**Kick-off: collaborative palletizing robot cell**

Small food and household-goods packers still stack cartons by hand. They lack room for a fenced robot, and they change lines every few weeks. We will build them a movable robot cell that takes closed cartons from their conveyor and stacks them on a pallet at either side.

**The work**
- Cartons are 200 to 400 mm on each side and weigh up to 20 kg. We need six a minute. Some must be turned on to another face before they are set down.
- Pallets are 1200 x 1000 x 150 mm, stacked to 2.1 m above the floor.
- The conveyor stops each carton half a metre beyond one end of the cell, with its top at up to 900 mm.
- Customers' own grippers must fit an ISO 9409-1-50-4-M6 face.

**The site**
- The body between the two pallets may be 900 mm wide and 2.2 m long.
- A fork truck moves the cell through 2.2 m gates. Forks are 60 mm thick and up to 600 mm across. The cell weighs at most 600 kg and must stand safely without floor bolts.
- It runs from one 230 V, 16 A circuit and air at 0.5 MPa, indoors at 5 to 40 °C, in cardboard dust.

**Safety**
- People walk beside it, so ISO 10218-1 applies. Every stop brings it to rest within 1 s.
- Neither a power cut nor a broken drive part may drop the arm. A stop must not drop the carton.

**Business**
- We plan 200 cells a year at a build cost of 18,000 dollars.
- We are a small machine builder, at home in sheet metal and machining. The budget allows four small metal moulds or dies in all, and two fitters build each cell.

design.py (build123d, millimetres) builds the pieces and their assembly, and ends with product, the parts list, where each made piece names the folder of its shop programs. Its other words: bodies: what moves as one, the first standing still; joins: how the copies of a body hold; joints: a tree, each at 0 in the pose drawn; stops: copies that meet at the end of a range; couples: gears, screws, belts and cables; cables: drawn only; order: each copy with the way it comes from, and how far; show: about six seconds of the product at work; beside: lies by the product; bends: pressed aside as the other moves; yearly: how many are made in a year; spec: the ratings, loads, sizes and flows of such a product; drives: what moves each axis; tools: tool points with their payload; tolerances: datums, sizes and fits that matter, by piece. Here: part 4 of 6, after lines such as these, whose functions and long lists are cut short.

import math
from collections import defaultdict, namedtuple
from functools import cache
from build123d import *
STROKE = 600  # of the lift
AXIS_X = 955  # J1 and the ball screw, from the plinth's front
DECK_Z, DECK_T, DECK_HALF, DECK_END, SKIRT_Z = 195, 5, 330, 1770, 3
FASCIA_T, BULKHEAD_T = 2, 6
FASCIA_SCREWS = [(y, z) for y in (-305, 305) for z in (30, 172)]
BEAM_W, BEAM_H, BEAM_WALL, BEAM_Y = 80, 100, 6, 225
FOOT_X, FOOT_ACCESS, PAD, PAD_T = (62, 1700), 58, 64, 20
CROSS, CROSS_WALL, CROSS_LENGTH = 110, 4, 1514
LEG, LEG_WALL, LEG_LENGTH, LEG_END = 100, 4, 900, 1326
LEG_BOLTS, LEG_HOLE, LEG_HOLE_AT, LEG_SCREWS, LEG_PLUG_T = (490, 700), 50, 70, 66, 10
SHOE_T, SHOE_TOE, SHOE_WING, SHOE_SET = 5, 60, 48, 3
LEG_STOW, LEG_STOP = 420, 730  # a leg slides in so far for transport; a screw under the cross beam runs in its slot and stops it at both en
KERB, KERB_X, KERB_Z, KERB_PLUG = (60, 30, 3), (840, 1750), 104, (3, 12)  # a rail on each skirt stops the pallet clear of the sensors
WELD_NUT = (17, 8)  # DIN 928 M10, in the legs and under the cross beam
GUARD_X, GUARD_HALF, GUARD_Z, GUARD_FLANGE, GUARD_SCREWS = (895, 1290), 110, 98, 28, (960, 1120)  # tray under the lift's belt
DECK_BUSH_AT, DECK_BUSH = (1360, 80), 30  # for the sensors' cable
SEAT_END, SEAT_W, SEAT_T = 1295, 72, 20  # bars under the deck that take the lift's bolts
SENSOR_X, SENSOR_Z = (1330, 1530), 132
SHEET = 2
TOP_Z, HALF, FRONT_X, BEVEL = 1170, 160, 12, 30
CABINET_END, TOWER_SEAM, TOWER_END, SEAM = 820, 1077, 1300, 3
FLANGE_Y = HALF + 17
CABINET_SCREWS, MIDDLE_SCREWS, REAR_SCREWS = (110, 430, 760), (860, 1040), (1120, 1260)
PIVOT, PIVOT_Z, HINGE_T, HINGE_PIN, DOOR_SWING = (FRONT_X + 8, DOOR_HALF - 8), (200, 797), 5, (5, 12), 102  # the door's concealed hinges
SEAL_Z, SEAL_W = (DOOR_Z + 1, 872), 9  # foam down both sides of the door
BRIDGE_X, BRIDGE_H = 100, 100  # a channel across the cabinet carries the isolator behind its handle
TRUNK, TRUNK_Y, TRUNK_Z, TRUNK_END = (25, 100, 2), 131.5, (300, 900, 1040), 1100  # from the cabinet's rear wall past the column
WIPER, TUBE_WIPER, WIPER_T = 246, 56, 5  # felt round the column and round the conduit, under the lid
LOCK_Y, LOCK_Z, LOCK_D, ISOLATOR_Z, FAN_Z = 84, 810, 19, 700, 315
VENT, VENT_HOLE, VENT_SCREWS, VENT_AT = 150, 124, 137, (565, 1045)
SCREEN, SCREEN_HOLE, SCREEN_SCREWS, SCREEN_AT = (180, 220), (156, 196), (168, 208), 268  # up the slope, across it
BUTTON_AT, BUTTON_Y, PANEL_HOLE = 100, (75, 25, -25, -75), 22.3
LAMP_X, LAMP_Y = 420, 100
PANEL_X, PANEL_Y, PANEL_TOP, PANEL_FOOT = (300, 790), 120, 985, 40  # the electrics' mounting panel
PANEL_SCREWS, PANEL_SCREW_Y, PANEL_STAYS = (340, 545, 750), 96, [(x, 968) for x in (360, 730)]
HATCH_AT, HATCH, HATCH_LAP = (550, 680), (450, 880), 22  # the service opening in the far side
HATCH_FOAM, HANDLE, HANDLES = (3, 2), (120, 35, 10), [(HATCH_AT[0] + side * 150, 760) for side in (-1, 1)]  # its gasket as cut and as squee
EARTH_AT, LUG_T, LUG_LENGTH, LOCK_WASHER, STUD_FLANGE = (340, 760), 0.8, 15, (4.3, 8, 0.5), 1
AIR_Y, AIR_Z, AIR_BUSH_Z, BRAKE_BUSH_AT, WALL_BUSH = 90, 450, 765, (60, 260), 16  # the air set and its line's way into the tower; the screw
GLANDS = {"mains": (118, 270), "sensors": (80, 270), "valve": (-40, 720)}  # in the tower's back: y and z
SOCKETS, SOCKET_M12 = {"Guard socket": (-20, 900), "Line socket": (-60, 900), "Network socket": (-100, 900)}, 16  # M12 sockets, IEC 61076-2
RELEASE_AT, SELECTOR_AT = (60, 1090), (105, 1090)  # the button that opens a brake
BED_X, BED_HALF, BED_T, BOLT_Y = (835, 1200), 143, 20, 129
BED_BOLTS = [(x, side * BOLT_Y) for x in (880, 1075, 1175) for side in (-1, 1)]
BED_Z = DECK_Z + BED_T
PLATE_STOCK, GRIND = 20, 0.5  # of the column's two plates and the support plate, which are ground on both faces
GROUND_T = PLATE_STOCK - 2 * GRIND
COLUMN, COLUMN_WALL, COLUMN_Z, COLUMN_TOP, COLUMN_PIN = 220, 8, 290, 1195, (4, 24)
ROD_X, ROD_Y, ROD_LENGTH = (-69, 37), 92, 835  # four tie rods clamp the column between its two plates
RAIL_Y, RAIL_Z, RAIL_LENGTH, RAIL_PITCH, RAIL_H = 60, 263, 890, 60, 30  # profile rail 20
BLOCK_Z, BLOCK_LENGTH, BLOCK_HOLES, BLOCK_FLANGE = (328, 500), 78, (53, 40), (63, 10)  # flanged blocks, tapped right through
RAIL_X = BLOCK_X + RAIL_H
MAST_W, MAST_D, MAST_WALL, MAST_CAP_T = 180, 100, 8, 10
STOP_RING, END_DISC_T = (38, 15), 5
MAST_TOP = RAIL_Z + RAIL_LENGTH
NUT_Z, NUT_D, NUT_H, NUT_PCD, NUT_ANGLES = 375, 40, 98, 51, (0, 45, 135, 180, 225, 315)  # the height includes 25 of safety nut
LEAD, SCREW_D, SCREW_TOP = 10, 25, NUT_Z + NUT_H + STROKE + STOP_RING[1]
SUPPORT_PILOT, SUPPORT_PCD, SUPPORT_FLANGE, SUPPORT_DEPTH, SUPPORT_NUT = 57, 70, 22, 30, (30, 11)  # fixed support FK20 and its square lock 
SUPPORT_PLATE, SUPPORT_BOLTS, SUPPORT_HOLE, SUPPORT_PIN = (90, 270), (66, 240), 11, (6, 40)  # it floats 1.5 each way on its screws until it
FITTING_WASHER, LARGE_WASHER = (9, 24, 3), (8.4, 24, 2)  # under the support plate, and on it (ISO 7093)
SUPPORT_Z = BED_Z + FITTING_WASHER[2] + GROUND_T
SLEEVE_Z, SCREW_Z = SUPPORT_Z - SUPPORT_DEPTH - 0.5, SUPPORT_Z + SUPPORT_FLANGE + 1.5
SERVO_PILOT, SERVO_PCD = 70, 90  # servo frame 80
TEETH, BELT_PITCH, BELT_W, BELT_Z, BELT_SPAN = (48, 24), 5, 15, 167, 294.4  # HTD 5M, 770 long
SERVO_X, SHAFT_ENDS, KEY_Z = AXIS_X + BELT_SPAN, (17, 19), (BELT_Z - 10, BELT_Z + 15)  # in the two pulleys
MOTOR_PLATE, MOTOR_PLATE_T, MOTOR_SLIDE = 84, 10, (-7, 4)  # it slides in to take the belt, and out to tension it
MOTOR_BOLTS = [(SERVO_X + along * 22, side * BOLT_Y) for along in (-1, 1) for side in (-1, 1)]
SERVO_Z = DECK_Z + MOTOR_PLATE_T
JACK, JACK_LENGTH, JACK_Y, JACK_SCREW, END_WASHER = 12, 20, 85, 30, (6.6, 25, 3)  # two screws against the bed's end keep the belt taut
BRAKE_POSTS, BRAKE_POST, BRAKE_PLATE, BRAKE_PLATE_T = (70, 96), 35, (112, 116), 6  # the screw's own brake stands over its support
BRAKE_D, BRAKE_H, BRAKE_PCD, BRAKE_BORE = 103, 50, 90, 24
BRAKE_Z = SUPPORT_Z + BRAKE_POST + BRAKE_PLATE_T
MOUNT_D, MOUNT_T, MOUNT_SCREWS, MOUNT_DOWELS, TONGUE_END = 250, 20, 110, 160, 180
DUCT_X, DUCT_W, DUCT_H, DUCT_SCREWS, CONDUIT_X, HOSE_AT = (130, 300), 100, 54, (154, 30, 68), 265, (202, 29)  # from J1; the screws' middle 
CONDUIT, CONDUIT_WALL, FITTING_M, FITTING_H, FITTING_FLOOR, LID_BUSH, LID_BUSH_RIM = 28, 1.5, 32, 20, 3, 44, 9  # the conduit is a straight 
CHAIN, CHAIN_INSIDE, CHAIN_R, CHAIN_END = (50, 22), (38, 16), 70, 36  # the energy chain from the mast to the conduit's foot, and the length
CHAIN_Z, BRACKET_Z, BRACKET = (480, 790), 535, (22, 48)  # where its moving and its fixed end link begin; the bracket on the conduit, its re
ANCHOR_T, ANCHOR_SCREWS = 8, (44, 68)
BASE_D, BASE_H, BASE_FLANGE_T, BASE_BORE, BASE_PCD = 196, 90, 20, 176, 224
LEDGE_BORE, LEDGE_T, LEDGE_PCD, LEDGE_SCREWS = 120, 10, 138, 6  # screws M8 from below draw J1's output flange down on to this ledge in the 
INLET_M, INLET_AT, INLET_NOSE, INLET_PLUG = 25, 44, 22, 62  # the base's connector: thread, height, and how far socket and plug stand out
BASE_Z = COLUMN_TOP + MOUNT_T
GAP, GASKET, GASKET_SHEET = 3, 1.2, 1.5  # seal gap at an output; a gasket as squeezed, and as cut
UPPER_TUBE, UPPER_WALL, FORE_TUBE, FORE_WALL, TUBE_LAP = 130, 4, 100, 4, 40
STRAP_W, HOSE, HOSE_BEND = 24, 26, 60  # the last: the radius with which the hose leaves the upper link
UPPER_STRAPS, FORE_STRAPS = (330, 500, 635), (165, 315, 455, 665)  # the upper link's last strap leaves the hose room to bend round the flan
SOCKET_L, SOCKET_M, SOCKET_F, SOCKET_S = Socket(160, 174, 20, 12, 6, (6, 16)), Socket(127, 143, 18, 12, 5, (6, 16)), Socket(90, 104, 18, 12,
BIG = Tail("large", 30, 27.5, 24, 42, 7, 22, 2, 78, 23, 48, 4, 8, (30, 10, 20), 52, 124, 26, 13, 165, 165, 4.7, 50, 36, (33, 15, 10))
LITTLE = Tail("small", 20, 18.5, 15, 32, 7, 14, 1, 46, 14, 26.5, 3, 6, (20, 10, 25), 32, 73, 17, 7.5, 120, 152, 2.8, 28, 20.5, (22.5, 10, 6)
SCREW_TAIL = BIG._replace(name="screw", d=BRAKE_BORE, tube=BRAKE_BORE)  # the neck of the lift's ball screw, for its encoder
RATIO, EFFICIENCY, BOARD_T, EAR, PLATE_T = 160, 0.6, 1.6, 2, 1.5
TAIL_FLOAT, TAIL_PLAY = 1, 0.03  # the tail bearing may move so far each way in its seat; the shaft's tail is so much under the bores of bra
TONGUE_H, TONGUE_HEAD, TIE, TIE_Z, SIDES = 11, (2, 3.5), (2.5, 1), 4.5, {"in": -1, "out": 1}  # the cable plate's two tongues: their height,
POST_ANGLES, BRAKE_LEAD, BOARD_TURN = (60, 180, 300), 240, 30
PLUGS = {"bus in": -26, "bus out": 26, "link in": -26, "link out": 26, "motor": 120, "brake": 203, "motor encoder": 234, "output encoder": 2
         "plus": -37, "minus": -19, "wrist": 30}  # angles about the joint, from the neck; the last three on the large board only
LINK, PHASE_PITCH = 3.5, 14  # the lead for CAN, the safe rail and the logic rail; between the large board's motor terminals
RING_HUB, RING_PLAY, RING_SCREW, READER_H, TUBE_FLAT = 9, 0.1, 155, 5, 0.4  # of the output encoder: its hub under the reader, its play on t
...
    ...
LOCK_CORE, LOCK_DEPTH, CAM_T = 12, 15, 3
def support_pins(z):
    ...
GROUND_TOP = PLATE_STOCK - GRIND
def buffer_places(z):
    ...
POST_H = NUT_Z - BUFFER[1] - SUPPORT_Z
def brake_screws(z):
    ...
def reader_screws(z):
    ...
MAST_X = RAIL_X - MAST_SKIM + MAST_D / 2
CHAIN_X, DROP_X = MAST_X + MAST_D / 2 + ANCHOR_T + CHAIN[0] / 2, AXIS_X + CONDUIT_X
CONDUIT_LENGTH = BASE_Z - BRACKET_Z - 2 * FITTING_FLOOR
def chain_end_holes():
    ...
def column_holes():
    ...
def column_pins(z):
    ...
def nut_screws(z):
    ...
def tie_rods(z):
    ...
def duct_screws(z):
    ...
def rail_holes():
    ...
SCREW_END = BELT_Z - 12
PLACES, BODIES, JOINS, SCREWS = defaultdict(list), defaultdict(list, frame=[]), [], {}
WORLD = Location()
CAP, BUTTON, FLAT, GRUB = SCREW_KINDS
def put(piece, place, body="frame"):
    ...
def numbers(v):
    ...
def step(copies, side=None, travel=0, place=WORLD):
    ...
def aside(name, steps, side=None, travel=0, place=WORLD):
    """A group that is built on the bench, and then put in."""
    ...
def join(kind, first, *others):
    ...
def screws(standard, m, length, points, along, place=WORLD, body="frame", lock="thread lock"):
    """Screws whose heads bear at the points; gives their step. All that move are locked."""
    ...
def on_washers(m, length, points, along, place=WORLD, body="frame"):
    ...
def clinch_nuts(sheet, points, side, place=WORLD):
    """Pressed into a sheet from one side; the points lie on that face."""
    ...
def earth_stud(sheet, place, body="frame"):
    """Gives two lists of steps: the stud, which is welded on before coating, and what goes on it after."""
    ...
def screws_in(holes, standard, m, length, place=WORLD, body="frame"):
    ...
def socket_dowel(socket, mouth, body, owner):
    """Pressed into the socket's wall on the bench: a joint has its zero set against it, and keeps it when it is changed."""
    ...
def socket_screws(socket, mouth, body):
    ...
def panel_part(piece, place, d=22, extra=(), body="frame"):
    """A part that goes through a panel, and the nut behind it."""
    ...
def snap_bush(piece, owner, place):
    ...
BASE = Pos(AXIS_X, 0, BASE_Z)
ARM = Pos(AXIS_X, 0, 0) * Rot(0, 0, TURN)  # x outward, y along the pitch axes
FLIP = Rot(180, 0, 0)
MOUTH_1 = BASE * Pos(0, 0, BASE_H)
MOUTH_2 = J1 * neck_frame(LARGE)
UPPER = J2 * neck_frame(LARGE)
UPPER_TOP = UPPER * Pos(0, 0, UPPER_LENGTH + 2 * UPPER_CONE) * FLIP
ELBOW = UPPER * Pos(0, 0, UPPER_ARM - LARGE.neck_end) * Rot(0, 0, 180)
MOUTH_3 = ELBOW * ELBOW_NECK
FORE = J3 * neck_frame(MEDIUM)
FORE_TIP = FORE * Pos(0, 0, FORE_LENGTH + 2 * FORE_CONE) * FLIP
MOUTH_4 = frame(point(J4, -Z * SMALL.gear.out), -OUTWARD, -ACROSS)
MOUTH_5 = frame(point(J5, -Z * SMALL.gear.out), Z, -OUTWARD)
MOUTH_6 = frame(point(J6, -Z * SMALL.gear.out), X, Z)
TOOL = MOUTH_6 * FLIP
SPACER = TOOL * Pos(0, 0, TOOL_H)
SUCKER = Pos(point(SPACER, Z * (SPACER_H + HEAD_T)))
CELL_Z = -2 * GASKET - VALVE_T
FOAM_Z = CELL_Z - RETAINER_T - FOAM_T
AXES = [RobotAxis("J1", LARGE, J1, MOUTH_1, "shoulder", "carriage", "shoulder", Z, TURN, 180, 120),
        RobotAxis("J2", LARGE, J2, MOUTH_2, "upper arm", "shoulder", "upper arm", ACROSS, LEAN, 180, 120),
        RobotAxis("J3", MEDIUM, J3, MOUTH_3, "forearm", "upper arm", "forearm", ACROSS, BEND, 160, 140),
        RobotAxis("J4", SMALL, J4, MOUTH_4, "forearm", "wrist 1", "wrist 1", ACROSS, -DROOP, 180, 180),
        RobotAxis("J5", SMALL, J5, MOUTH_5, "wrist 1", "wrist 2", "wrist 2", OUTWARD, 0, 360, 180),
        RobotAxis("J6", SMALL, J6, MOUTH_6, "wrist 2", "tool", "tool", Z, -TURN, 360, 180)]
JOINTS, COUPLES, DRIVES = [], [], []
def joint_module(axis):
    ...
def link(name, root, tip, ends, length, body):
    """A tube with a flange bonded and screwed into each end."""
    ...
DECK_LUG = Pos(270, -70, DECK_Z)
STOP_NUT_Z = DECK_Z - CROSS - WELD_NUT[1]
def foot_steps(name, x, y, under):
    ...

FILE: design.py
def plinth_steps():
    """Built on trestles, with the lift and the legs: the guard and the legs' stops go on from below."""
    deck = put("Plinth deck", frame((0, 0, DECK_Z), X, -Z))
    beams = [put("Plinth beam", Pos(BEAM_X, side * BEAM_Y, BEAM_Z + BEAM_H / 2)) for side in (-1, 1)]
    edge = BEAM_Y - BEAM_W / 2
    bars = [put("Seat bar", frame((0, -edge, DECK_Z - DECK_T), X, -Z)), put("Seat bar", Pos(0, edge, DECK_Z - DECK_T - SEAT_T))]
    bulkhead, cross = put("Bulkhead", frame((FASCIA_T, 0, 0), Y, X)), put("Cross beam", frame((LEG_X, -CROSS_LENGTH / 2, DECK_Z - CROSS / 2), Y, Z))
    pads = [put("Foot pad", Pos(x, y, BEAM_Z - PAD_T)) for x, y in FEET]
    join("weld", deck, *beams, *bars, bulkhead, cross)
    for k, beam in enumerate(beams):
        join("weld", beam, bars[k], bulkhead, cross, pads[k], pads[k + 2])
    kerb_y = DECK_HALF + KERB[0] / 2
    kerbs = [put("Pallet rail", Pos(KERB_X[0], side * kerb_y, KERB_Z)) for side in (-1, 1)]
    join("weld", deck, *kerbs)
    join("weld", cross, *(nuts := [put("Weld nut", Pos(LEG_X, side * LEG_STOP, STOP_NUT_Z)) for side in (-1, 1)]))
    stud, earth = earth_stud(deck, DECK_LUG)
    steps = [step(deck), step(beams, -Z, 200), step(bars, -Z, 200), step(bulkhead, -X, 20), step(cross, X, 20), step(pads + nuts, -Z, 100), step(kerbs, Z, 100), *stud, *earth]
    for kerb, side in zip(kerbs, (-1, 1)):
        for x, turn in zip(KERB_X, (0, 180)):
            join("press", kerb, plug := put("Tube plug", place := Pos(x, side * kerb_y, KERB_Z) * Rot(0, 0, turn)))
            steps.append(step(plug, -X, 14, place))
    steps += lift_steps()
    for k, (x, y) in enumerate(FEET):
        steps += foot_steps(f"foot {k + 1}", x, y, BEAM_Z)
    for x in SENSOR_X:
        for side in (-1, 1):
            place = frame((x, side * DECK_HALF, SENSOR_Z), X, Y * side)
            steps += [{"put": [put("Panel nut M18", place * Pos(0, 0, -DECK_T - 4))], "from": [0, 0, -1], "travel": 150}, step(put("Pallet sensor", place), Z, 60, place)]
    steps += [snap_bush("Deck bush", deck, Pos(*DECK_BUSH_AT, DECK_Z)), step(put("Plinth fascia", frame((0, 0, 0), Y, X)), -X, 10), screws(BUTTON, 5, 10, [(0, y, z) for y, z in FASCIA_SCREWS], X)]
    return aside("plinth", [*steps, *leg_steps(-1), *leg_steps(1)])


def leg_steps(side):
    here = frame((LEG_X, side * LEG_ROOT, LEG_Z), Y * side, Z)
    end = frame((LEG_X, side * LEG_END, 0), X * -side, Y * side)
    leg, plug = put("Support leg", here), put("Leg end plate", end * Pos(0, LEG_Z, -LEG_PLUG_T))
    nuts = [put("Weld nut", Pos(LEG_X, side * y, LEG_Z + LEG / 2 - LEG_WALL - WELD_NUT[1])) for y in LEG_BOLTS]
    foot = (LEG_X, side * (LEG_END - LEG_HOLE_AT))
    join("weld", leg, plug, *nuts, pad := put("Leg foot pad", Pos(*foot, LEG_Z - LEG / 2 - PAD_T)))
    steps = [step(leg), *(step(nut, -Y * side, 320) for nut in nuts[::-1]), step(plug, Z, 20, end), step(pad, -Z, 30), *foot_steps(f"leg foot {side:+}", *foot, LEG_Z - LEG / 2),
             step(put("Leg shoe", end), Z, 60, end), *on_washers(8, 16, square(LEG_SCREWS, LEG_SCREWS, SHOE_T, (0, LEG_Z)), -Z, end)]
    return [*aside(f"leg {side:+}", steps, Y * side, 400), *on_washers(10, 20, [(LEG_X, side * y, DECK_Z) for y in LEG_BOLTS], -Z), screws(CAP, 10, 20, [(LEG_X, side * LEG_STOP, STOP_NUT_Z)], Z)]


# ---------------------------------------------------------------- lift
def conduit_fitting(piece, place, wall, body="frame"):
    return [step(put(piece, place, body), Z, 15, place), step(put(f"Panel nut M{FITTING_M}", place * Pos(0, 0, -wall - 4), body), -Z, 12, place)]


ON_SCREW = Pos(AXIS_X, 0, 0)
BRAKE = ON_SCREW * Pos(0, 0, BRAKE_Z)
SCREW_READER = BRAKE * Pos(0, 0, -BRAKE_PLATE_T - BOARD_T) * Rot(0, 0, 180)


def mast_steps():
    bed, mast, cap = put("Lift bed", Pos(AXIS_X, 0, DECK_Z)), put("Mast", frame((MAST_X, 0, BED_Z), Z, -X)), put("Mast cap", Pos(MAST_X, 0, MAST_TOP))
    join("weld", mast, bed, cap)
    back, fixed = frame((MAST_X + MAST_D / 2, 0, CHAIN_Z[1]), Y, X), Pos(CHAIN_X, 2 * CHAIN_R, CHAIN_Z[1])
    anchor = [step(put("Chain anchor", back)), step(put("Energy chain", fixed), X, 10), screws(CAP, 4, 14, [h.at - X * ANCHOR_T for h in chain_end_holes()], X, fixed)]
    steps = [step(bed), step(mast, Z, 20), step(cap, Z, 20), *aside("chain anchor", anchor, X, 10), screws(CAP, 6, 16, [(y, CHAIN_END / 2, ANCHOR_T) for y in ANCHOR_SCREWS], -Z, back)]
    for side in (-1, 1):
        rail = frame((RAIL_X, side * RAIL_Y, RAIL_Z), Z, -X)
        blocks = [put("Rail block", rail * Pos(z - RAIL_Z, 0, 0), "carriage") for z in BLOCK_Z]
        hidden = [h for h in rail_holes() if any(abs(RAIL_Z + h.at.X - z) < BLOCK_LENGTH / 2 + 5 for z in BLOCK_Z)]
        steps += [step([put("Profile rail", rail), *blocks], -X, 40), screws_in([h for h in rail_holes() if h not in hidden], CAP, 5, 16, rail),
                  screws_in(hidden, CAP, 5, 16, rail) | {"aside": dict.fromkeys(blocks, [0, 0, STROKE / 2])}]
    return steps


def column_steps():
    """The column is screwed to its blocks first; then its two plates are clamped to it, and the spindle goes in from below."""
    body, at = "carriage", lambda p: ON_SCREW * Pos(p)
    tube, washer_z = frame((AXIS_X, 0, COLUMN_Z), Z, X), NUT_Z - WASHERS[12][2]
    column, pins = put("Column", tube, body), [put("Column pin", at(p), body) for p in column_pins(COLUMN_TOP - GROUND_T - COLUMN_PIN[1] / 2)]
    join("press", column, *pins)
    head = [step(put("Column head plate", at(Z * (COLUMN_TOP - GROUND_TOP)), body)), step([put("Tie rod", at(p), body) for p in tie_rods(COLUMN_TOP - 1)], -Z, 25)]
    screw, stop = put("Ball screw", ON_SCREW, "ball screw"), put("Stop ring", at(Z * (SCREW_TOP - STOP_RING[1])), "ball screw")
    join("press", screw, stop)  # stretched on; the end disc takes the blow of the nut
    spindle = [step([screw, put("Ball nut", at(Z * NUT_Z), body)]), step(stop, Z, 20), step(put("End disc", at(Z * SCREW_TOP), "ball screw"), Z, 10),
               screws(CAP, 8, 20, [Z * (SCREW_TOP + END_DISC_T)], -Z, ON_SCREW, "ball screw"), step(put("Brake key", ON_SCREW, "ball screw"), X, 8)]
    return [step(column, -X, 20), *on_washers(6, 20, [h.at + h.along * h.depth for h in column_holes()], Z, tube, body), step(pins, Z, 15), *aside("column head", head, Z, ROD_LENGTH + 10),
            {"put": [put("Column foot plate", at(Z * (NUT_Z - GRIND)), body)], "path": [[0, 0, -40], [-COLUMN, 0, 0]]}, step([put("Washer M12", at(p), body) for p in tie_rods(washer_z)], -Z, 20),
            step([put("Tie rod nut", at(p) * FLIP, body) for p in tie_rods(washer_z)], -Z, 20), *aside("spindle", spindle, -Z, SCREW_TOP - DECK_Z + 20), screws(CAP, 6, 30, nut_screws(NUT_Z - 12), Z, ON_SCREW, body)]


def support_steps():
    """The screw has a brake and an encoder of its own, so that the belt never holds the column alone. They go in with its support, while the column is run up.
    With the column down again, the nut centres the support plate on the screw; its screws are then tightened, and its two pin holes reamed."""
    raised, top, under = dict.fromkeys(BODIES["carriage"] + BODIES["ball screw"], [0, 0, 250]), ON_SCREW * Pos(0, 0, SUPPORT_Z), SUPPORT_Z - GROUND_T
    on_top = lambda name, points: step([put(name, top * Pos(p)) for p in points], Z, 35)
    reader = [step(put("Brake plate", BRAKE * Pos(0, 0, -BRAKE_PLATE_T))), step([put("Screw encoder ring", SCREW_READER, "ball screw"), put("Screw encoder reader", SCREW_READER)], -Z, 12),
              screws(CAP, SCREW_TAIL.m, 6, reader_screws(-BRAKE_PLATE_T - BOARD_T), Z, BRAKE)]
    group = [step(put("Support plate", top * Pos(0, 0, -GROUND_TOP))), step([put("Screw support", top), put("Screw support sleeve", top, "ball screw")], Z, 40),
             screws(CAP, 6, 30, circle(SUPPORT_PCD, 4, SUPPORT_FLANGE - 10, 45), -Z, top), on_top("Brake post", square(*BRAKE_POSTS)), *aside("brake plate", reader, Z, 20),
             screws(CAP, 6, 16, square(*BRAKE_POSTS), -Z, BRAKE), step([put("Screw brake body", BRAKE), put("Screw brake disc", BRAKE, "ball screw")], Z, 10), screws(CAP, 5, 55, brake_screws(BRAKE_H), -Z, BRAKE),
             on_top("Buffer post", buffer_places(0)), screws(CAP, 10, 35, buffer_places(under), Z, ON_SCREW), on_top("Lower buffer", buffer_places(POST_H))]
    pins = [put("Support pin", top * Pos(p)) for p in support_pins(-SUPPORT_PIN[1])]
    join("press", "Lift bed-1", *pins)
    return [step([put("Fitting washer", ON_SCREW * Pos(p)) for p in square(*SUPPORT_BOLTS, BED_Z - GRIND)], Z, 10), {"group": "screw support", "steps": group},
            {"put": ["@screw support"], "path": [[0, 0, 15], [-COLUMN, 0, 0]], "aside": raised}, step(put("Shaft lock nut", ON_SCREW * Pos(0, 0, SLEEVE_Z) * FLIP, "ball screw"), -Z, 60),
            screws(GRUB, 3, 3, [((BRAKE_BORE - TAIL_PLAY) / 2 + 3, 0, ring_holes(SCREW_TAIL)[0].at.Z)], -X, SCREW_READER, "ball screw"),
            on_top("Large washer", square(*SUPPORT_BOLTS)), screws(CAP, 8, 40, square(*SUPPORT_BOLTS, LARGE_WASHER[2]), -Z, top), step(pins, Z, 45)]


def pulley_steps(name, place, bore, end, body):
    """end: the place of the washer under the pulley."""
    return [step(put(name, place, body), -Z, 50), screws(GRUB, 5, 8, [(0, bore / 2 + 8, BELT_W + 7)], -Y, place, body), step(put("Shaft end washer", end, body), -Z, 10), screws(CAP, 6, 16, [Z * 0], Z, end, body)]


def lift_steps():
    servo, jack_z, under = Pos(SERVO_X, 0, SERVO_Z), SERVO_Z + JACK / 2, lambda x, z: Pos(x, 0, z - END_WASHER[2])
    steps = [*mast_steps(), *column_steps(), *support_steps(), step(put("Parallel key", ON_SCREW, "ball screw"), X, 8),
             *pulley_steps("Screw pulley", Pos(AXIS_X, 0, BELT_Z + BELT_W) * FLIP, SHAFT_ENDS[0], under(AXIS_X, SCREW_END - 1), "ball screw")]
    plate = put("Motor plate", Pos(SERVO_X, 0, DECK_Z))
    jacks = [put("Jack block", frame((SERVO_X - MOTOR_PLATE / 2 + 3 + JACK / 2, side * JACK_Y - JACK_LENGTH / 2, jack_z), X, Y)) for side in (-1, 1)]
    join("weld", plate, *jacks)
    motor = [step(plate), step(jacks, Z, 15), step([put("Lift servo motor", servo * Rot(0, 0, 180)), put("Lift servo shaft", servo, "lift motor")], Z, 45), screws(CAP, 6, 20, circle(SERVO_PCD, 4, 10, 45), -Z, servo),
             *pulley_steps("Motor pulley", Pos(SERVO_X, 0, BELT_Z), SHAFT_ENDS[1], under(SERVO_X, BELT_Z - 2), "lift motor")]
    return [*aside("lift", steps, Z, 100), screws(CAP, 12, 45, [(x, y, BED_Z) for x, y in BED_BOLTS], -Z), *aside("lift motor", motor, Z, 60),
            {"put": [put("Lift belt", Pos(AXIS_X, 0, BELT_Z))], "in_place": "wound"},  # an endless belt, slipped over the pulleys' free ends through the bed's opening, with the motor slid in
            screws(CAP, 6, JACK_SCREW, [(BED_X[1] + JACK_SCREW, side * JACK_Y, jack_z) for side in (-1, 1)], -X), *on_washers(8, 30, [(x, y, SERVO_Z) for x, y in MOTOR_BOLTS], -Z),
            step(put("Belt guard", Pos(0, 0, GUARD_Z)), -Z, 200), screws(CAP, 6, 16, [(x, side * GUARD_SCREW_Y, SEAT_Z - SHEET) for x in GUARD_SCREWS for side in (-1, 1)], Z)]


# ---------------------------------------------------------------- cabinet and tower
DOOR = frame((FRONT_X, 0, 0), -Y, -X)
ON_BRIDGE, HATCH_Y = frame((BRIDGE_X, 0, ISOLATOR_Z), -Y, -X), HALF + HATCH_FOAM[1]
REAR = frame((TOWER_END, 0, 0), Y, X)
# Every coated sheet has an earth stud on its inner face
DOOR_LUG, SIDE_LUG, HATCH_LUG = frame((FRONT_X + SHEET, LOCK_Y, ISOLATOR_Z - 140), Y, X), frame((260, SHEET - HALF, 700), -X, Y), frame((360, HATCH_Y, 640), X, -Y)
BACK_LUG, LID_LUG = frame((TOWER_END - SHEET, 60, 980), -Y, -X), frame((1130, 115, EAVE), -X, -Z)
TOWER_LUGS = {side: frame((MIDDLE_X, side * (HALF - SHEET), 900), X * side, -Y * side) for side in (-1, 1)}
DIN_AT = {rail: [rail.x - rail.length / 2 + 25 + sum(DIN_WIDTHS[before] + 4 for before in row[:k]) + DIN_WIDTHS[name] / 2 for k, name in enumerate(row)] for rail, row in DIN_ROWS.items()}


def on_panel(x, z, out=0):
    return frame((x, out - PANEL_Y, z), -X, Y)


VALVE_AT = REAR * Pos(VALVE.x, VALVE.z)
OUTLET_A, OUTLET_B, AIR_IN, *EXHAUSTS = (VALVE_AT * frame(h.at, X, -h.along) for h in valve_ports())


def flange_screws(places, sides=(-1, 1)):
    return screws(BUTTON, 5, 8, [(x, side * FLANGE_Y, DECK_Z + SHEET) for x in places for side in sides], -Z)

def electrics_steps():
    panel, earth = put("Mounting panel", on_panel(0, 0, -SHEET)), on_panel(*EARTH_AT)
    steps = [step(panel), clinch_nuts(panel, [(x, -PANEL_Y - SHEET, z) for x, z in PANEL_NUTS], -Y)]
    for rail, row in DIN_ROWS.items():
        steps.append(step(bar := put(f"DIN rail {rail.length}", din := on_panel(rail.x, rail.z)), Y, 30))
        for name, x in zip(row, DIN_AT[rail]):
            join("clamp", bar, unit := put(name, on_panel(x, rail.z)))
            steps.append(step(unit, X, rail.length + 30))
        steps.append(screws(BUTTON, 4, 8, din_seats(rail), -Z, din))
    for name, unit in (("Arm power supply", SUPPLY), ("Robot controller", CONTROLLER), ("Lift servo drive", SERVO_DRIVE)):
        steps += [step(put(name, here := on_panel(unit.x, unit.z)), Y, 30), screws(BUTTON, 4, 8, [(x, y, 3) for x, y in unit_screws(unit)], -Z, here)]
    steps += [step(put("Earth lock washer", earth), Y, 10), step(put("Earth lug", earth * Pos(0, 0, LOCK_WASHER[2])), Y, 10), screws(BUTTON, 4, 8, [Z * (LOCK_WASHER[2] + LUG_T)], -Z, earth)]
    return [*aside("electrics", steps, Z, 20), screws(BUTTON, 5, 8, [(x, -PANEL_SCREW_Y, DECK_Z + SHEET) for x in PANEL_SCREWS], -Z)]


def vent_steps(piece, place, body="frame"):
    return [step(put(piece, place, body), Z, 70, place), screws(BUTTON, 4, 8, square(VENT_SCREWS, VENT_SCREWS, -SHEET), Z, place, body, lock="nylon patch")]


def by_hatch(copy, *moves):
    """From its place to the middle of the cabinet, and out through the service opening."""
    return {"put": [copy], "path": [*moves, [HATCH_AT[0], 0, 0], [0, HALF, 0]]}


def door_steps():
    """Its pins and cams go in from inside, before the hatch is on."""
    leaf, lugs = put("Door", frame((FRONT_X, 0, 0), Y, X), "door"), [put("Hinge lug", Pos(*PIVOT, z + HINGE_T), "door") for z in PIVOT_Z]
    join("weld", leaf, *lugs)
    stud, earth = earth_stud(leaf, DOOR_LUG, "door")
    steps = [step(leaf), step(lugs, X, 20), *stud, *earth, *vent_steps("Filter fan", DOOR * Pos(0, FAN_Z), "door"), *panel_part("Isolator handle", DOOR * Pos(0, ISOLATOR_Z), extra=["Isolator knob"], body="door")]
    cams, turned = [], {}
    for side, name in ((-1, "far lock"), (1, "near lock")):
        lock = DOOR * Pos(side * LOCK_Y, LOCK_Z)
        barrel_copy, core, cam = put("Door lock", lock, "door"), put("Door lock core", lock, name), put("Door lock cam", lock, name)
        steps += [step([barrel_copy, core], Z, 25, lock), step(put(f"Panel nut M{LOCK_D}", lock * Pos(0, 0, -SHEET - 4), "door"), -Z, 25, lock)]
        cams += [by_hatch(cam, [30, 0, 0], [0, 60 + side * LOCK_Y, 0]), screws(BUTTON, 4, 8, [Z * (-LOCK_DEPTH - CAM_T)], Z, lock, name)]
        turned[name] = 90
        JOINTS.append({"name": name, "type": "hinge", "on": "door", "moves": name, "at": numbers(lock.position), "axis": numbers(-X * side), "range": [0, 90], "holds_by": [barrel_copy, core]})
    JOINTS.insert(-2, {"name": "door", "type": "hinge", "on": "frame", "moves": "door", "at": [*PIVOT, PIVOT_Z[0]], "axis": [0, 0, -1], "range": [0, DOOR_SWING], "after": turned, "holds_by": "hand"})
    pins = [put("Hinge pin", Pos(*PIVOT, z)) for z in PIVOT_Z]
    for k, pin in enumerate(pins, 1):
        join("press", f"Hinge bracket-{k}", pin)
    return [*aside("door", steps, -X, 100), *(by_hatch(pin, [0, 0, 2 * HINGE_PIN[1]], [20, -20, 20]) for pin in pins), *cams]


def hatch_steps():
    here = frame((0, HATCH_Y + SHEET, 0), X, -Y)
    stud, earth = earth_stud(hatch := put("Service hatch", here), HATCH_LUG)
    steps = [step(hatch), *stud, *earth, step([put("Hatch handle", frame((x, HATCH_Y + SHEET, z), -X, Y)) for x, z in HANDLES], Y, 10), screws(BUTTON, 5, 10, handle_screws(SHEET), -Z, here)]
    return [*aside("hatch", steps, Y, 30), screws(BUTTON, 4, 10, [(x, HATCH_Y + SHEET, z) for x, z in HATCH_SCREWS], -Y)]


ON_WALL = frame((WALL_X, RESISTOR.x, RESISTOR.z), Z, -X)


def cabinet_steps():
    roof = put("Cabinet roof", frame((0, 0, TOP_Z), X, -Z))
    near, far = put("Cabinet near side", frame((0, -HALF, 0), -X, Y)), put("Cabinet far side", frame((0, HALF, 0), X, -Y))
    wall, bridge = put("Rear wall", frame((WALL_X, 0, 0), Y, X)), put("Isolator bridge", frame((BRIDGE_X, 0, ISOLATOR_Z), Y, X))
    trunks, brackets = [put("Cable trunk", Pos(WALL_X, TRUNK_Y, z)) for z in TRUNK_Z], [put("Hinge bracket", Pos(*PIVOT, z)) for z in PIVOT_Z]
    stays = [put("Weld bush", frame((x, SHEET - HALF, z), X, Y)) for x, z in PANEL_STAYS]
    for weld in ((roof, near, far, wall), (near, wall, bridge, *stays), (far, wall, bridge, *brackets), (wall, *trunks)):
        join("weld", *weld)
    stud, earth = earth_stud(near, SIDE_LUG)
    entries = [put("Entry seal", Pos(WALL_X, TRUNK_Y, z)) for z in TRUNK_Z]
    for pair in zip(trunks, entries):
        join("press", *pair)
    seals = [put("Door seal", Pos(0, 0, sum(SEAL_Z) / 2) * turn) for turn in (FLIP, WORLD)]
    gasket = put("Hatch gasket", frame((0, HALF + HATCH_FOAM[0], 0), X, -Y))
    join("glue", near, seals[0])  # self-adhesive
    join("glue", far, seals[1], gasket)
    screen = ON_SLOPE * Pos(SCREEN_AT, 0)
    steps = [step(roof), step(near, -Y, 60), step(stays, Y, 20), *stud, step(bridge, Y, 60), step(far, Y, 60), step(brackets, -Y, 40), step(wall, -X, 20), step(trunks, X, 20),
             clinch_nuts(far, [(x, HALF - SHEET, z) for x, z in HATCH_SCREWS], -Y), clinch_nuts(bridge, [(x, y, -SHEET) for x, y in unit_screws(SWITCH_UNIT)], -Z, ON_BRIDGE),
             clinch_nuts(wall, [(x, y, -SHEET) for x, y in unit_screws(RESISTOR)], -Z, ON_WALL), *earth,
             snap_bush("Wall bush", wall, frame((WALL_X, *BRAKE_BUSH_AT), Y, -X)), step(entries, -X, 25), step(seals[0], Y, 20), {"put": seals[1:], "path": [[0, -1.5, 0], [-20, 0, 0]]}, step(gasket, Y, 10), *vent_steps("Outlet filter", frame((VENT_AT[0], -HALF, VENT_AT[1]), X, -Y)),
             step(put("Main isolator", ON_BRIDGE), -X, 110), screws(BUTTON, 4, 8, [(x, y, 3) for x, y in unit_screws(SWITCH_UNIT)], -Z, ON_BRIDGE),
             step(put("Braking resistor", ON_WALL), -X, 30), screws(BUTTON, 4, 8, [(x, y, 3) for x, y in unit_screws(RESISTOR)], -Z, ON_WALL),
             step(put("Touch screen", screen), Z, 50, screen), screws(BUTTON, 3, 6, square(*SCREEN_SCREWS, -SHEET), Z, screen)]
    for k, y in enumerate(BUTTON_Y):
        steps += panel_part("Push button" if k else "Emergency stop button", ON_SLOPE * Pos(BUTTON_AT, y))
    for side in (-1, 1):
        steps += panel_part("Signal lamp base", Pos(LAMP_X, side * LAMP_Y, TOP_Z), extra=["Signal lamp dome"])
    return [*aside("cabinet", steps, Z, 1020), flange_screws(CABINET_SCREWS), screws(BUTTON, 5, 12, [(x, -PANEL_Y, z) for x, z in PANEL_STAYS], -Y), *door_steps(), *hatch_steps()]


def under_lid(places, sides=(-1, 1)):
    return [(x, side * LID_SCREW_Y, EAVE - SHEET) for x in places for side in sides]


def lid_screws(places):
    return screws(BUTTON, 4, 8, [(x, y, TOP_Z) for x, y in LID_SCREWS if x in places], -Z)


def tower_steps():
    steps = []
    for side in (-1, 1):
        sheet = put("Tower side", frame((MIDDLE_X, side * HALF, 0), X * side, -Y * side))
        stud, earth = earth_stud(sheet, TOWER_LUGS[side])
        steps += aside(f"tower side {side:+}", [step(sheet), *stud, clinch_nuts(sheet, under_lid(MIDDLE_SCREWS, [side]), -Z), *earth], Y * side, 40)
    lid, wipers = put("Tower lid", Pos(0, 0, EAVE)), [put(name, Pos(x, 0, EAVE - WIPER_T)) for name, x in (("Column wiper", AXIS_X), ("Conduit wiper", DROP_X))]
    join("glue", lid, *wipers)
    stud, earth = earth_stud(lid, LID_LUG)
    top = [step(lid), *stud, *earth, snap_bush("Lid bush", lid, Pos(DROP_X, 0, TOP_Z)), step(wipers, -Z, 10)]
    return [*steps, flange_screws(MIDDLE_SCREWS), *aside("lid", top, Z, 50), lid_screws(MIDDLE_SCREWS)]


def tower_back_steps():
    """It goes on last, when the chain hangs on the conduit. Its parts are fitted on the bench."""
    stud, earth = earth_stud(sheet := put("Tower back", frame((TOWER_END, 0, 0), -Y, -X)), BACK_LUG)
    ports = ("Push-in fitting", OUTLET_A), ("Port plug", OUTLET_B), ("Push-in fitting", AIR_IN), *(("Silencer", place) for place in EXHAUSTS)
    back = [step(sheet), *stud, clinch_nuts(sheet, under_lid(REAR_SCREWS), -Z), clinch_nuts(sheet, [(y, z, -SHEET) for y, z in BACK_NUTS], -Z, REAR), *earth,
            step(put("Air filter regulator", REAR * Pos(AIR_Y, AIR_Z)), X, 10), screws(BUTTON, 4, 8, [(y, z, 3) for y, z in AIR_SCREWS], -Z, REAR),
            *aside("valve", [step(put("Vacuum valve", VALVE_AT)), *(step(put(name, place), Z, 10, place) for name, place in ports)], X, 30),
            screws(CAP, 4, 30, [(x, y, VALVE.depth) for x, y in VALVE_SCREWS], -Z, VALVE_AT), snap_bush("Wall bush", sheet, REAR * Pos(*AIR_BUSH_AT))]
    for name, at, d in (*(("Cable gland", at, 20) for at in GLANDS.values()), *((name, at, SOCKET_M12) for name, at in SOCKETS.items()), ("Brake release button", RELEASE_AT, 22), ("Brake selector", SELECTOR_AT, 22)):
        back += panel_part(name, REAR * Pos(*at), d)
    return [*aside("tower back", back, X, 240), flange_screws(REAR_SCREWS), lid_screws(REAR_SCREWS)]


# ---------------------------------------------------------------- arm and head
BASE_INLET = BASE * frame((BASE_D / 2, 0, INLET_AT), Y, X)
HOSE_MOUTH = BASE * frame((HOSE_AT[0], DUCT_W / 2, HOSE_AT[1]), X, Y)
HOSE_ON_UPPER, HOSE_ON_FORE = UPPER * Rot(0, 0, 90) * Pos(0, 0, -LARGE.neck_end), FORE * Rot(0, 0, -55) * Pos(0, 0, -MEDIUM.neck_end)  # z from the link's axis of turning, x toward the hose


def base_steps():
    body = "carriage"
    plate = put("Mounting plate", Pos(AXIS_X, 0, COLUMN_TOP), body)
    lower, dowels = ([put(name, Pos(p + X * AXIS_X), body) for name, p in zip(("Base dowel", "Diamond pin"), circle(span, 2, z, 90))] for span, z in ((MOUNT_DOWELS, COLUMN_TOP - 12), (BASE_PCD, BASE_Z - 12)))
    for owner, (dowel, diamond) in (("Column head plate-1", lower), (plate, dowels)):
        join("press", owner, dowel)
        join("glue", owner, diamond)  # turned square to the line of the pins, and set in retaining compound
    duct = [step(put("Cable duct", BASE, body)), *conduit_fitting("Conduit fitting", BASE * Pos(CONDUIT_X, 0) * FLIP, SHEET, body), *conduit_fitting("Hose fitting", HOSE_MOUTH, SHEET, body),
            step(conduit := put("Conduit", Pos(DROP_X, 0, BRACKET_Z + FITTING_FLOOR), body), -Z, 25)]
    moving = Pos(CHAIN_X, 0, CHAIN_Z[0]) * Rot(0, 0, 180)
    foot = [step(put("Chain bracket", Pos(DROP_X, 0, BRACKET_Z) * FLIP, body)), *conduit_fitting("Conduit fitting", Pos(DROP_X, 0, BRACKET_Z), SHEET, body), step(put("Chain end link", moving, body), -Z, 40),
            screws(BUTTON, 4, 8, [h.at - X * SHEET for h in chain_end_holes()], X, moving, body)]
    join("clamp", conduit, "Conduit fitting-1", "Conduit fitting-2")
    return [step(lower, Z, 20), step(plate, Z, 20), screws(CAP, 12, 25, square(MOUNT_SCREWS, MOUNT_SCREWS, -10), -Z, BASE, body), step(dowels, Z, 20),
            *aside("duct", duct, Z, CONDUIT_LENGTH + 20), screws(BUTTON, 5, 10, duct_screws(SHEET), -Z, BASE, body),
            {"group": "chain bracket", "steps": foot}, {"put": ["@chain bracket"], "path": [[0, 0, -FITTING_H], [120, 0, 0]]}]


def arm_foot_steps(first_joint):
    """J1 is screwed to its base on the bench, and the two go on to the mounting plate together."""
    body = "carriage"
    foot = [step(base := put("Arm base", BASE, body)), socket_dowel(SOCKET_L, MOUTH_1, body, base), *aside(*first_joint, Z, 30, MOUTH_1),
            screws(CAP, 8, 20, ledge_screws(-SOCKET_L.depth - LEDGE_T), Z, MOUTH_1, body), step(put("Base socket", BASE_INLET, body), X, 15)]
    bolts = [{"put": screws(CAP, 12, 35, [p], -Z, BASE, body)["put"], "path": [[0, 0, 38], numbers((p.X, p.Y, 0))]} for p in circle(BASE_PCD, 4, BASE_FLANGE_T, 45)]  # from the side, under J1's neck
    return [*aside("base", foot, Z, 80), *bolts, step(put("Base plug", BASE_INLET, body), X, 20)]


def head_steps():
    body, at = "tool", lambda z: SUCKER * Pos(0, 0, z)
    flange, spacer, pin = put("Tool flange", TOOL, body), put("Tool spacer", SPACER, body), put("Tool dowel", SPACER * Pos(TOOL_PCD / 2, 0, -6), body)
    lower = put("Tool dowel", at(HEAD_T - 6) * Pos(polar(*HEAD_DOWEL)), body)
    join("press", spacer, pin, lower)
    retainer, foam = put("Ball retainer", at(FOAM_Z + FOAM_T), body), put("Foam pad", at(FOAM_Z), body)
    join("glue", retainer, foam)  # self-adhesive; it is peeled off when worn
    ejector = at(HEAD_T) * Pos(*EJECTOR_AT)
    head = [step(put("Suction body", SUCKER, body)), step(put("Head gasket", at(-(GASKET + GASKET_SHEET) / 2), body), -Z, 10), step(put("Valve plate", at(-GASKET - VALVE_T), body), -Z, 10),
            step(put("Cell gasket", at(CELL_Z + (GASKET - GASKET_SHEET) / 2), body), -Z, 10), step([put("Check ball", at(CELL_Z + BALL / 2) * Pos(x, y), body) for x, y in PORTS], -Z, 10), step(retainer, -Z, 10),
            screws(BUTTON, 4, 20, [(x, y, FOAM_Z + FOAM_T) for x, y in HEAD_SCREWS + SPINE_SCREWS], Z, SUCKER, body), step(foam, -Z, 10), step(put("Vacuum ejector", ejector, body), Z, 10),
            screws(CAP, 4, 22, [(0, side * EJECTOR_SCREWS / 2, EJECTOR[2] - 4.5) for side in (-1, 1)], -Z, ejector, body), step(put("Vacuum switch", at(HEAD_T) * Pos(*SWITCH_AT), body), Z, 15)]
    return [*aside("tool flange", [step(flange), socket_dowel(SOCKET_S, MOUTH_6, body, flange)], -Z, 20), *socket_screws(SOCKET_S, MOUTH_6, body),
            *aside("spacer", [step(spacer), step(pin, Z, 12), step(lower, -Z, 12)], -Z, 15), screws(CAP, 6, 16, circle(TOOL_PCD, 4, SPACER_T, 45), -Z, SPACER, body),
            *aside("suction head", head, -Z, 40), screws(CAP, 6, 16, circle(SPACER_PCD, 4, HEAD_T + SPACER_T), -Z, SUCKER, body)]


def arm_steps():
    (one, two, three, four, five, six), covers = zip(*(joint_module(axis) for axis in AXES))
    upper = link("Upper arm", UPPER, UPPER_TOP, [("Upper arm flange", UPPER_END)] * 2, UPPER_LENGTH, "upper arm")
    elbow = put("Elbow", ELBOW, "upper arm")
    dowels = [socket_dowel(socket, mouth, "upper arm", elbow) for socket, mouth in ((SOCKET_L, ELBOW * ELBOW_FOOT), (SOCKET_M, MOUTH_3))]
    upper += [*aside("elbow", [step(elbow), *dowels], Z, 30, ELBOW), *socket_screws(SOCKET_L, ELBOW * ELBOW_FOOT, "upper arm")]
    fore = link("Forearm", FORE, FORE_TIP, [("Forearm root flange", FORE_ROOT), ("Forearm wrist flange", FORE_END)], FORE_LENGTH, "forearm")
    steps = [*arm_foot_steps(one), *aside(*two, Z, 30, MOUTH_2), *socket_screws(SOCKET_L, MOUTH_2, "shoulder"),
             *aside("upper link", upper, Z, 30, UPPER), *socket_screws(SOCKET_L, UPPER, "upper arm"), *aside(*three, Z, 30, MOUTH_3), *socket_screws(SOCKET_M, MOUTH_3, "upper arm"),
             *aside("forearm link", fore, Z, 30, FORE), *socket_screws(SOCKET_F, FORE, "forearm"), *aside(*four, -Z, 20, FORE_TIP), *socket_screws(SOCKET_S, FORE_TIP, "forearm"),
             *aside(*five, -Z, 20, MOUTH_4), *socket_screws(SOCKET_S, MOUTH_4, "wrist 1"), *aside(*six, -Z, 20, MOUTH_5), *socket_screws(SOCKET_S, MOUTH_5, "wrist 2"), *head_steps()]
    steps += [one_step for cover in covers for one_step in cover]  # the covers go on last, when the harness is plugged from board to board
    for name, here, places in (("Upper arm", HOSE_ON_UPPER, UPPER_STRAPS), ("Forearm", HOSE_ON_FORE, FORE_STRAPS)):
        straps = [put(name + " hose strap", here * Pos(0, 0, z), name.lower()) for z in places]
        join("tie", name + " tube-1", *straps)  # closed by hook and loop
        steps.append({"put": straps, "in_place": "tied"})
    return steps


def work_steps():
    steps, under = [step(pallet := put("Pallet", Pos(*PALLET_AT)), Z, 200)], {}
    for layer in range(2):
        for i in (-0.5, 0.5):
            for j in (-1, 0, 1):
                carton = put("Carton", Pos(CARTON_AT[0] + i * (CARTON[0] + CARTON_GAP[0]), CARTON_AT[1] + j * (CARTON[1] + CARTON_GAP[1]), PALLET[2] + layer * CARTON[2]))
                join("rests", carton, under.get((i, j), pallet))
                under[i, j] = carton
        steps.append(step(under.values(), Z, 320))
    return steps


ORDER = [*plinth_steps(), *electrics_steps(), *cabinet_steps(), *tower_steps(), *base_steps(), *tower_back_steps(), *arm_steps(), *work_steps()]
JOINTS[:0] = [{"name": "lift", "type": "slide", "on": "frame", "moves": "carriage", "at": [AXIS_X, 0, COLUMN_Z], "axis": [0, 0, 1], "range": [0, STROKE]},
              {"name": "ball screw", "type": "hinge", "on": "frame", "moves": "ball screw", "at": [AXIS_X, 0, BED_Z], "axis": [0, 0, 1]},
              {"name": "lift motor", "type": "hinge", "on": "frame", "moves": "lift motor", "at": [SERVO_X, 0, BED_Z], "axis": [0, 0, 1]}]
COUPLES += [{"follows": "ball screw", "drive": "lift", "ratio": -360 / LEAD, "between": ["Ball screw-1", "Ball nut-1"], "unit": True},
            {"follows": "lift motor", "drive": "ball screw", "between": ["Motor pulley-1", "Screw pulley-1"], "belt": "Lift belt-1"}]
DRIVES.append({"joint": "lift", "by": ["Lift servo motor-1", "Lift servo shaft-1"], "rated": 2600, "peak": 5000, "speed": 200, "brake": True})  # 2.39 N m, belt 2 : 1, lead 10; the drive limits the peak


# ================================================================ cables and hoses
def via(body, place, *points):
    """Points of a cable on one body, each (position, direction)."""
    return [[body, numbers(point(place, Vector(p))), numbers(way(place, Vector(d).normalized()))] for p, d in points]


def cable(d, finish, *legs):
    return {"d": d, "finish": finish, "through": [p for leg in legs for p in leg]}


def plug(s, name):
    return polar(s.tail.link_r if name.startswith("link") else s.tail.plug_r, PLUGS[name], s.board_z + BOARD_T)


def arch(a, b, z, r):
    """Up from a, over two bends of radius r that start at height z, and down to b."""
    flat = Vector(b.X - a.X, b.Y - a.Y, 0)
    bend = flat.normalized() * min(r, flat.length / 2)
    crown = [Vector(a.X, a.Y, z + bend.length) + run for run in ((bend, flat - bend) if flat.length > 2 * r + 1 else (flat / 2,))]
    return [((a.X, a.Y, z), Z), *((p, flat) for p in crown), ((b.X, b.Y, z), -Z)]


def backward(leg):
    return [[body, p, [-c + 0.0 for c in d]] for body, p, d in leg[::-1]]


# The harness is three loose cores, so that it twists easily: 48 V, its return, and the link lead. lane: its place beside the others, -1, 0 or 1
Core = namedtuple("Core", "pole finish lane")
CORES = Core("plus", "red rubber", -1), Core("minus", "black rubber", 1), Core("link", "grey rubber", 0)


def core_d(core, tail):
    return LINK if core.pole == "link" else tail.core


def core_end(s, core, side, tail):
    """On the large board the heavy cores that come and go share one screw terminal a pole, lug on lug; the light ones have a plug."""
    if core.pole == "link":
        return plug(s, "link " + side)
    if tail is BIG:
        return plug(s, core.pole) + polar(3 if side == "out" else -3, PLUGS[core.pole])
    name = "wrist" if s.tail is BIG else "bus " + side
    return plug(s, name) + polar(2.5 * core.lane, PLUGS[name] + 90)


def in_tube(core, tail, toward):
    return polar(0.6 * tail.core + 0.7, toward + 180 - 120 * core.lane)


def in_tie(s, side, core):
    """Where a core lies in the tie on one of the cable plate's tongues."""
    (face, y, _), d = s.tail.tongue, s.tail.core
    return Vector(face + (d / 2 if core.lane else bundle_depth(s.tail)), SIDES[side] * y + core.lane * d / 2, s.plate_z + TIE_Z)


def tied(s, start, tie, end, d):
    """Up from a point, over the cable plate, down through a tie, and on to a point of the board."""
    across = Vector(end.X - tie.X, end.Y - tie.Y, 0)
    return [*arch(start, tie, tie.Z + TIE[0], 3.2 * d), (tie, -Z), (end, across if across.length > 20 else -Z)]


def by_tube(axis, tie, end, lane=Vector(), d=LINK):
    """From the output flange through the hollow shaft, and by a tie to the board."""
    s = axis.size
    return via(axis.output, axis.place, (lane - Z * (s.gear.out + s.web), Z), (lane + Z * s.board_z, Z)) + via(axis.case, axis.place, *tied(s, lane, tie, end, d))


def core_by_tube(axis, core, side):
    s, tail = axis.size, axis.size.tail
    return by_tube(axis, in_tie(s, side, core), core_end(s, core, side, tail), in_tube(core, tail, PLUGS["bus " + side]), core_d(core, tail))


def core_by_neck(axis, core, side, tail):
    """From the board up through a tie, round the board's edge and out through the neck."""
    s, d = axis.size, core_d(core, tail)
    lane = {"plus": -1, "minus": 0, "link": 1}[core.pole] * (tail.core + 1)
    edge, bend = Vector(max(s.cup_d, s.tail.board_d) / 2 + 6, lane, s.board_z), 3.2 * d
    return backward(via(axis.case, axis.place, ((edge.X + bend, lane, s.neck_z), -X), ((edge.X, lane, s.neck_z + bend), Z), *tied(s, edge, in_tie(s, side, core), core_end(s, core, side, tail), d)))


def joint_leads(axis):
    """Motor, brake and both encoders to their plugs."""
    s, t = axis.size, axis.size.tail
    notch = lambda angle, shift=0: polar(t.board_d / 2 - 1, angle + shift, s.board_z)
    over = lambda a, end, rise=8: [(a, Z), *arch(a, end, s.board_z + rise, 15), (end, -Z)]
    lead = lambda z: polar(s.lead[0], t.lead_at, z)
    reader = polar(t.ring_d / 2 + 1, PLUGS["output encoder"], s.absolute_z + READER_H / 2)
    phases = [(4.2, polar(2.6, 120 * k + 30), polar(PHASE_PITCH * k, BOARD_TURN), 12 + 5 * k) for k in (-1, 0, 1)] if t is BIG else [(3, Vector(), Vector(), 12)]
    runs = [*((d, "red rubber", [(lead(s.winding_z) + lane, Z), (lead(s.cup_z + 2) + lane, Z), *over(notch(t.notch_at) + lane, plug(s, "motor") + beside, rise)]) for d, lane, beside, rise in phases),
            (2, "blue rubber", [(polar(t.brake_d / 2, BRAKE_LEAD - 4, s.cup_z + t.brake_h / 2), polar(1, BRAKE_LEAD - 4)), *over(notch(BRAKE_LEAD, -2.5), plug(s, "brake"))]),
            (1.5, "grey rubber", [(polar(t.ring_d / 2 + 1, BRAKE_LEAD + 4, s.reader_z + BOARD_T / 2), polar(1, BRAKE_LEAD + 4)), *over(notch(BRAKE_LEAD, 2.5), plug(s, "motor encoder"))]),
            (1.5, "grey rubber", [(reader, polar(1, PLUGS["output encoder"])), (plug(s, "output encoder") + Z * 6, -Z), (plug(s, "output encoder"), -Z)])]
    return [cable(d, finish, via(axis.case, axis.place, *points)) for d, finish, points in runs]

def arm_cables():
    one, two, three, four, five, six = AXES
    switch, wires = Vector(*SWITCH_AT, HEAD_T + 18), []
    for core in CORES:
        heavy, light, beside = core_d(core, BIG), core_d(core, LITTLE), Y * 6 * core.lane
        wires += [cable(heavy, core.finish, via("carriage", BASE_INLET, (X * 6 * core.lane - Z * 10, -Z), (X * 6 * core.lane - Z * 60, -Z)), core_by_tube(one, core, "in")),
                  cable(heavy, core.finish, core_by_neck(one, core, "out", BIG), core_by_tube(two, core, "in")),
                  cable(heavy, core.finish, core_by_neck(two, core, "out", BIG), via("upper arm", ELBOW, (beside - Z * 60, Z), (beside + X * 60, X)), core_by_tube(three, core, "in")),
                  cable(light, core.finish, core_by_neck(three, core, "out", LITTLE), via("forearm", FORE_TIP, (beside + Z * 60, -Z)), backward(core_by_neck(four, core, "in", LITTLE))),
                  cable(light, core.finish, backward(core_by_tube(four, core, "out")), backward(core_by_neck(five, core, "in", LITTLE))[1:]),
                  cable(light, core.finish, backward(core_by_tube(five, core, "out")), backward(core_by_neck(six, core, "in", LITTLE))[1:])]
    return [*wires, cable(3.5, "black rubber", backward(by_tube(six, in_tie(SMALL, "out", CORES[2]), plug(SMALL, "tool"))), via("tool", SPACER, ((0, 0, SPACER_H - SPACER_T - 36), Z), ((SPACER_D / 2 - 5, 0, SPACER_H - SPACER_T - 22), X)),
                          via("tool", SUCKER, (switch + Vector(-20, 0, 20), X), (switch, -Z))),
            *(lead for axis in AXES for lead in joint_leads(axis))]


def hose_cables():
    """The black hose sheathes the air line to the ejector. It ends free near the head."""
    upper = [(Vector(hose_offset(UPPER_TUBE), 0, z), Z) for z in (250, *UPPER_STRAPS, UPPER_STRAPS[-1] + STRAP_W / 2)]
    upper.append((upper[-1][0] + (X + (Z - X).normalized()) * HOSE_BEND, X + Z))  # an eighth of a turn outward, round the flange
    fore = [((hose_offset(FORE_TUBE), 0, z), Z) for z in FORE_STRAPS]
    port = Vector(EJECTOR_AT[0] + EJECTOR[0] / 2, EJECTOR_AT[1] + 10, HEAD_T + 10)
    end = ((1115, 175, 1652), (-1, 0.55, -0.5))
    return [cable(HOSE, "black rubber", via("carriage", HOSE_MOUTH, (Z * 4, Z), (Z * 25, Z)),
                  via("carriage", BASE, ((220, 165, 58), (0, 1, 0.35)), ((130, 255, 55), (-1, 0, -0.35)), ((-95, 190, -30), (-1, -0.4, 0))),
                  via("shoulder", ARM, ((-236, 115, 1262), (0, 0.2, 1)), ((-188, 165, 1395), (0.55, 0.3, 1))), via("upper arm", ARM, ((-114, 225, 1540), (0.6, 0.3, 1))), via("upper arm", HOSE_ON_UPPER, *upper),
                  via("upper arm", ARM, ((22, 232, 2238), (-0.15, -0.25, 1)), ((92, 135, 2376), (1, -0.8, 0.1))), via("forearm", ARM, ((200, 60, 2332), (1, -0.45, -0.85))), via("forearm", HOSE_ON_FORE, *fore),
                  via("forearm", ARM, ((860, -42, 1885), (1, -0.25, -0.55))), via("wrist 2", ARM, ((1120, -40, 1738), (1, 0.15, -0.42)), ((1258, 60, 1692), (0, 1, -0.1))), via("tool", ARM, end)),
            cable(10, "clear", via("tool", ARM, end), via("tool", SUCKER, (port + Vector(30, -12, 10), (-0.8, 1, -0.8)), (port + X * 3, -X), (port - X * 10, -X)))]
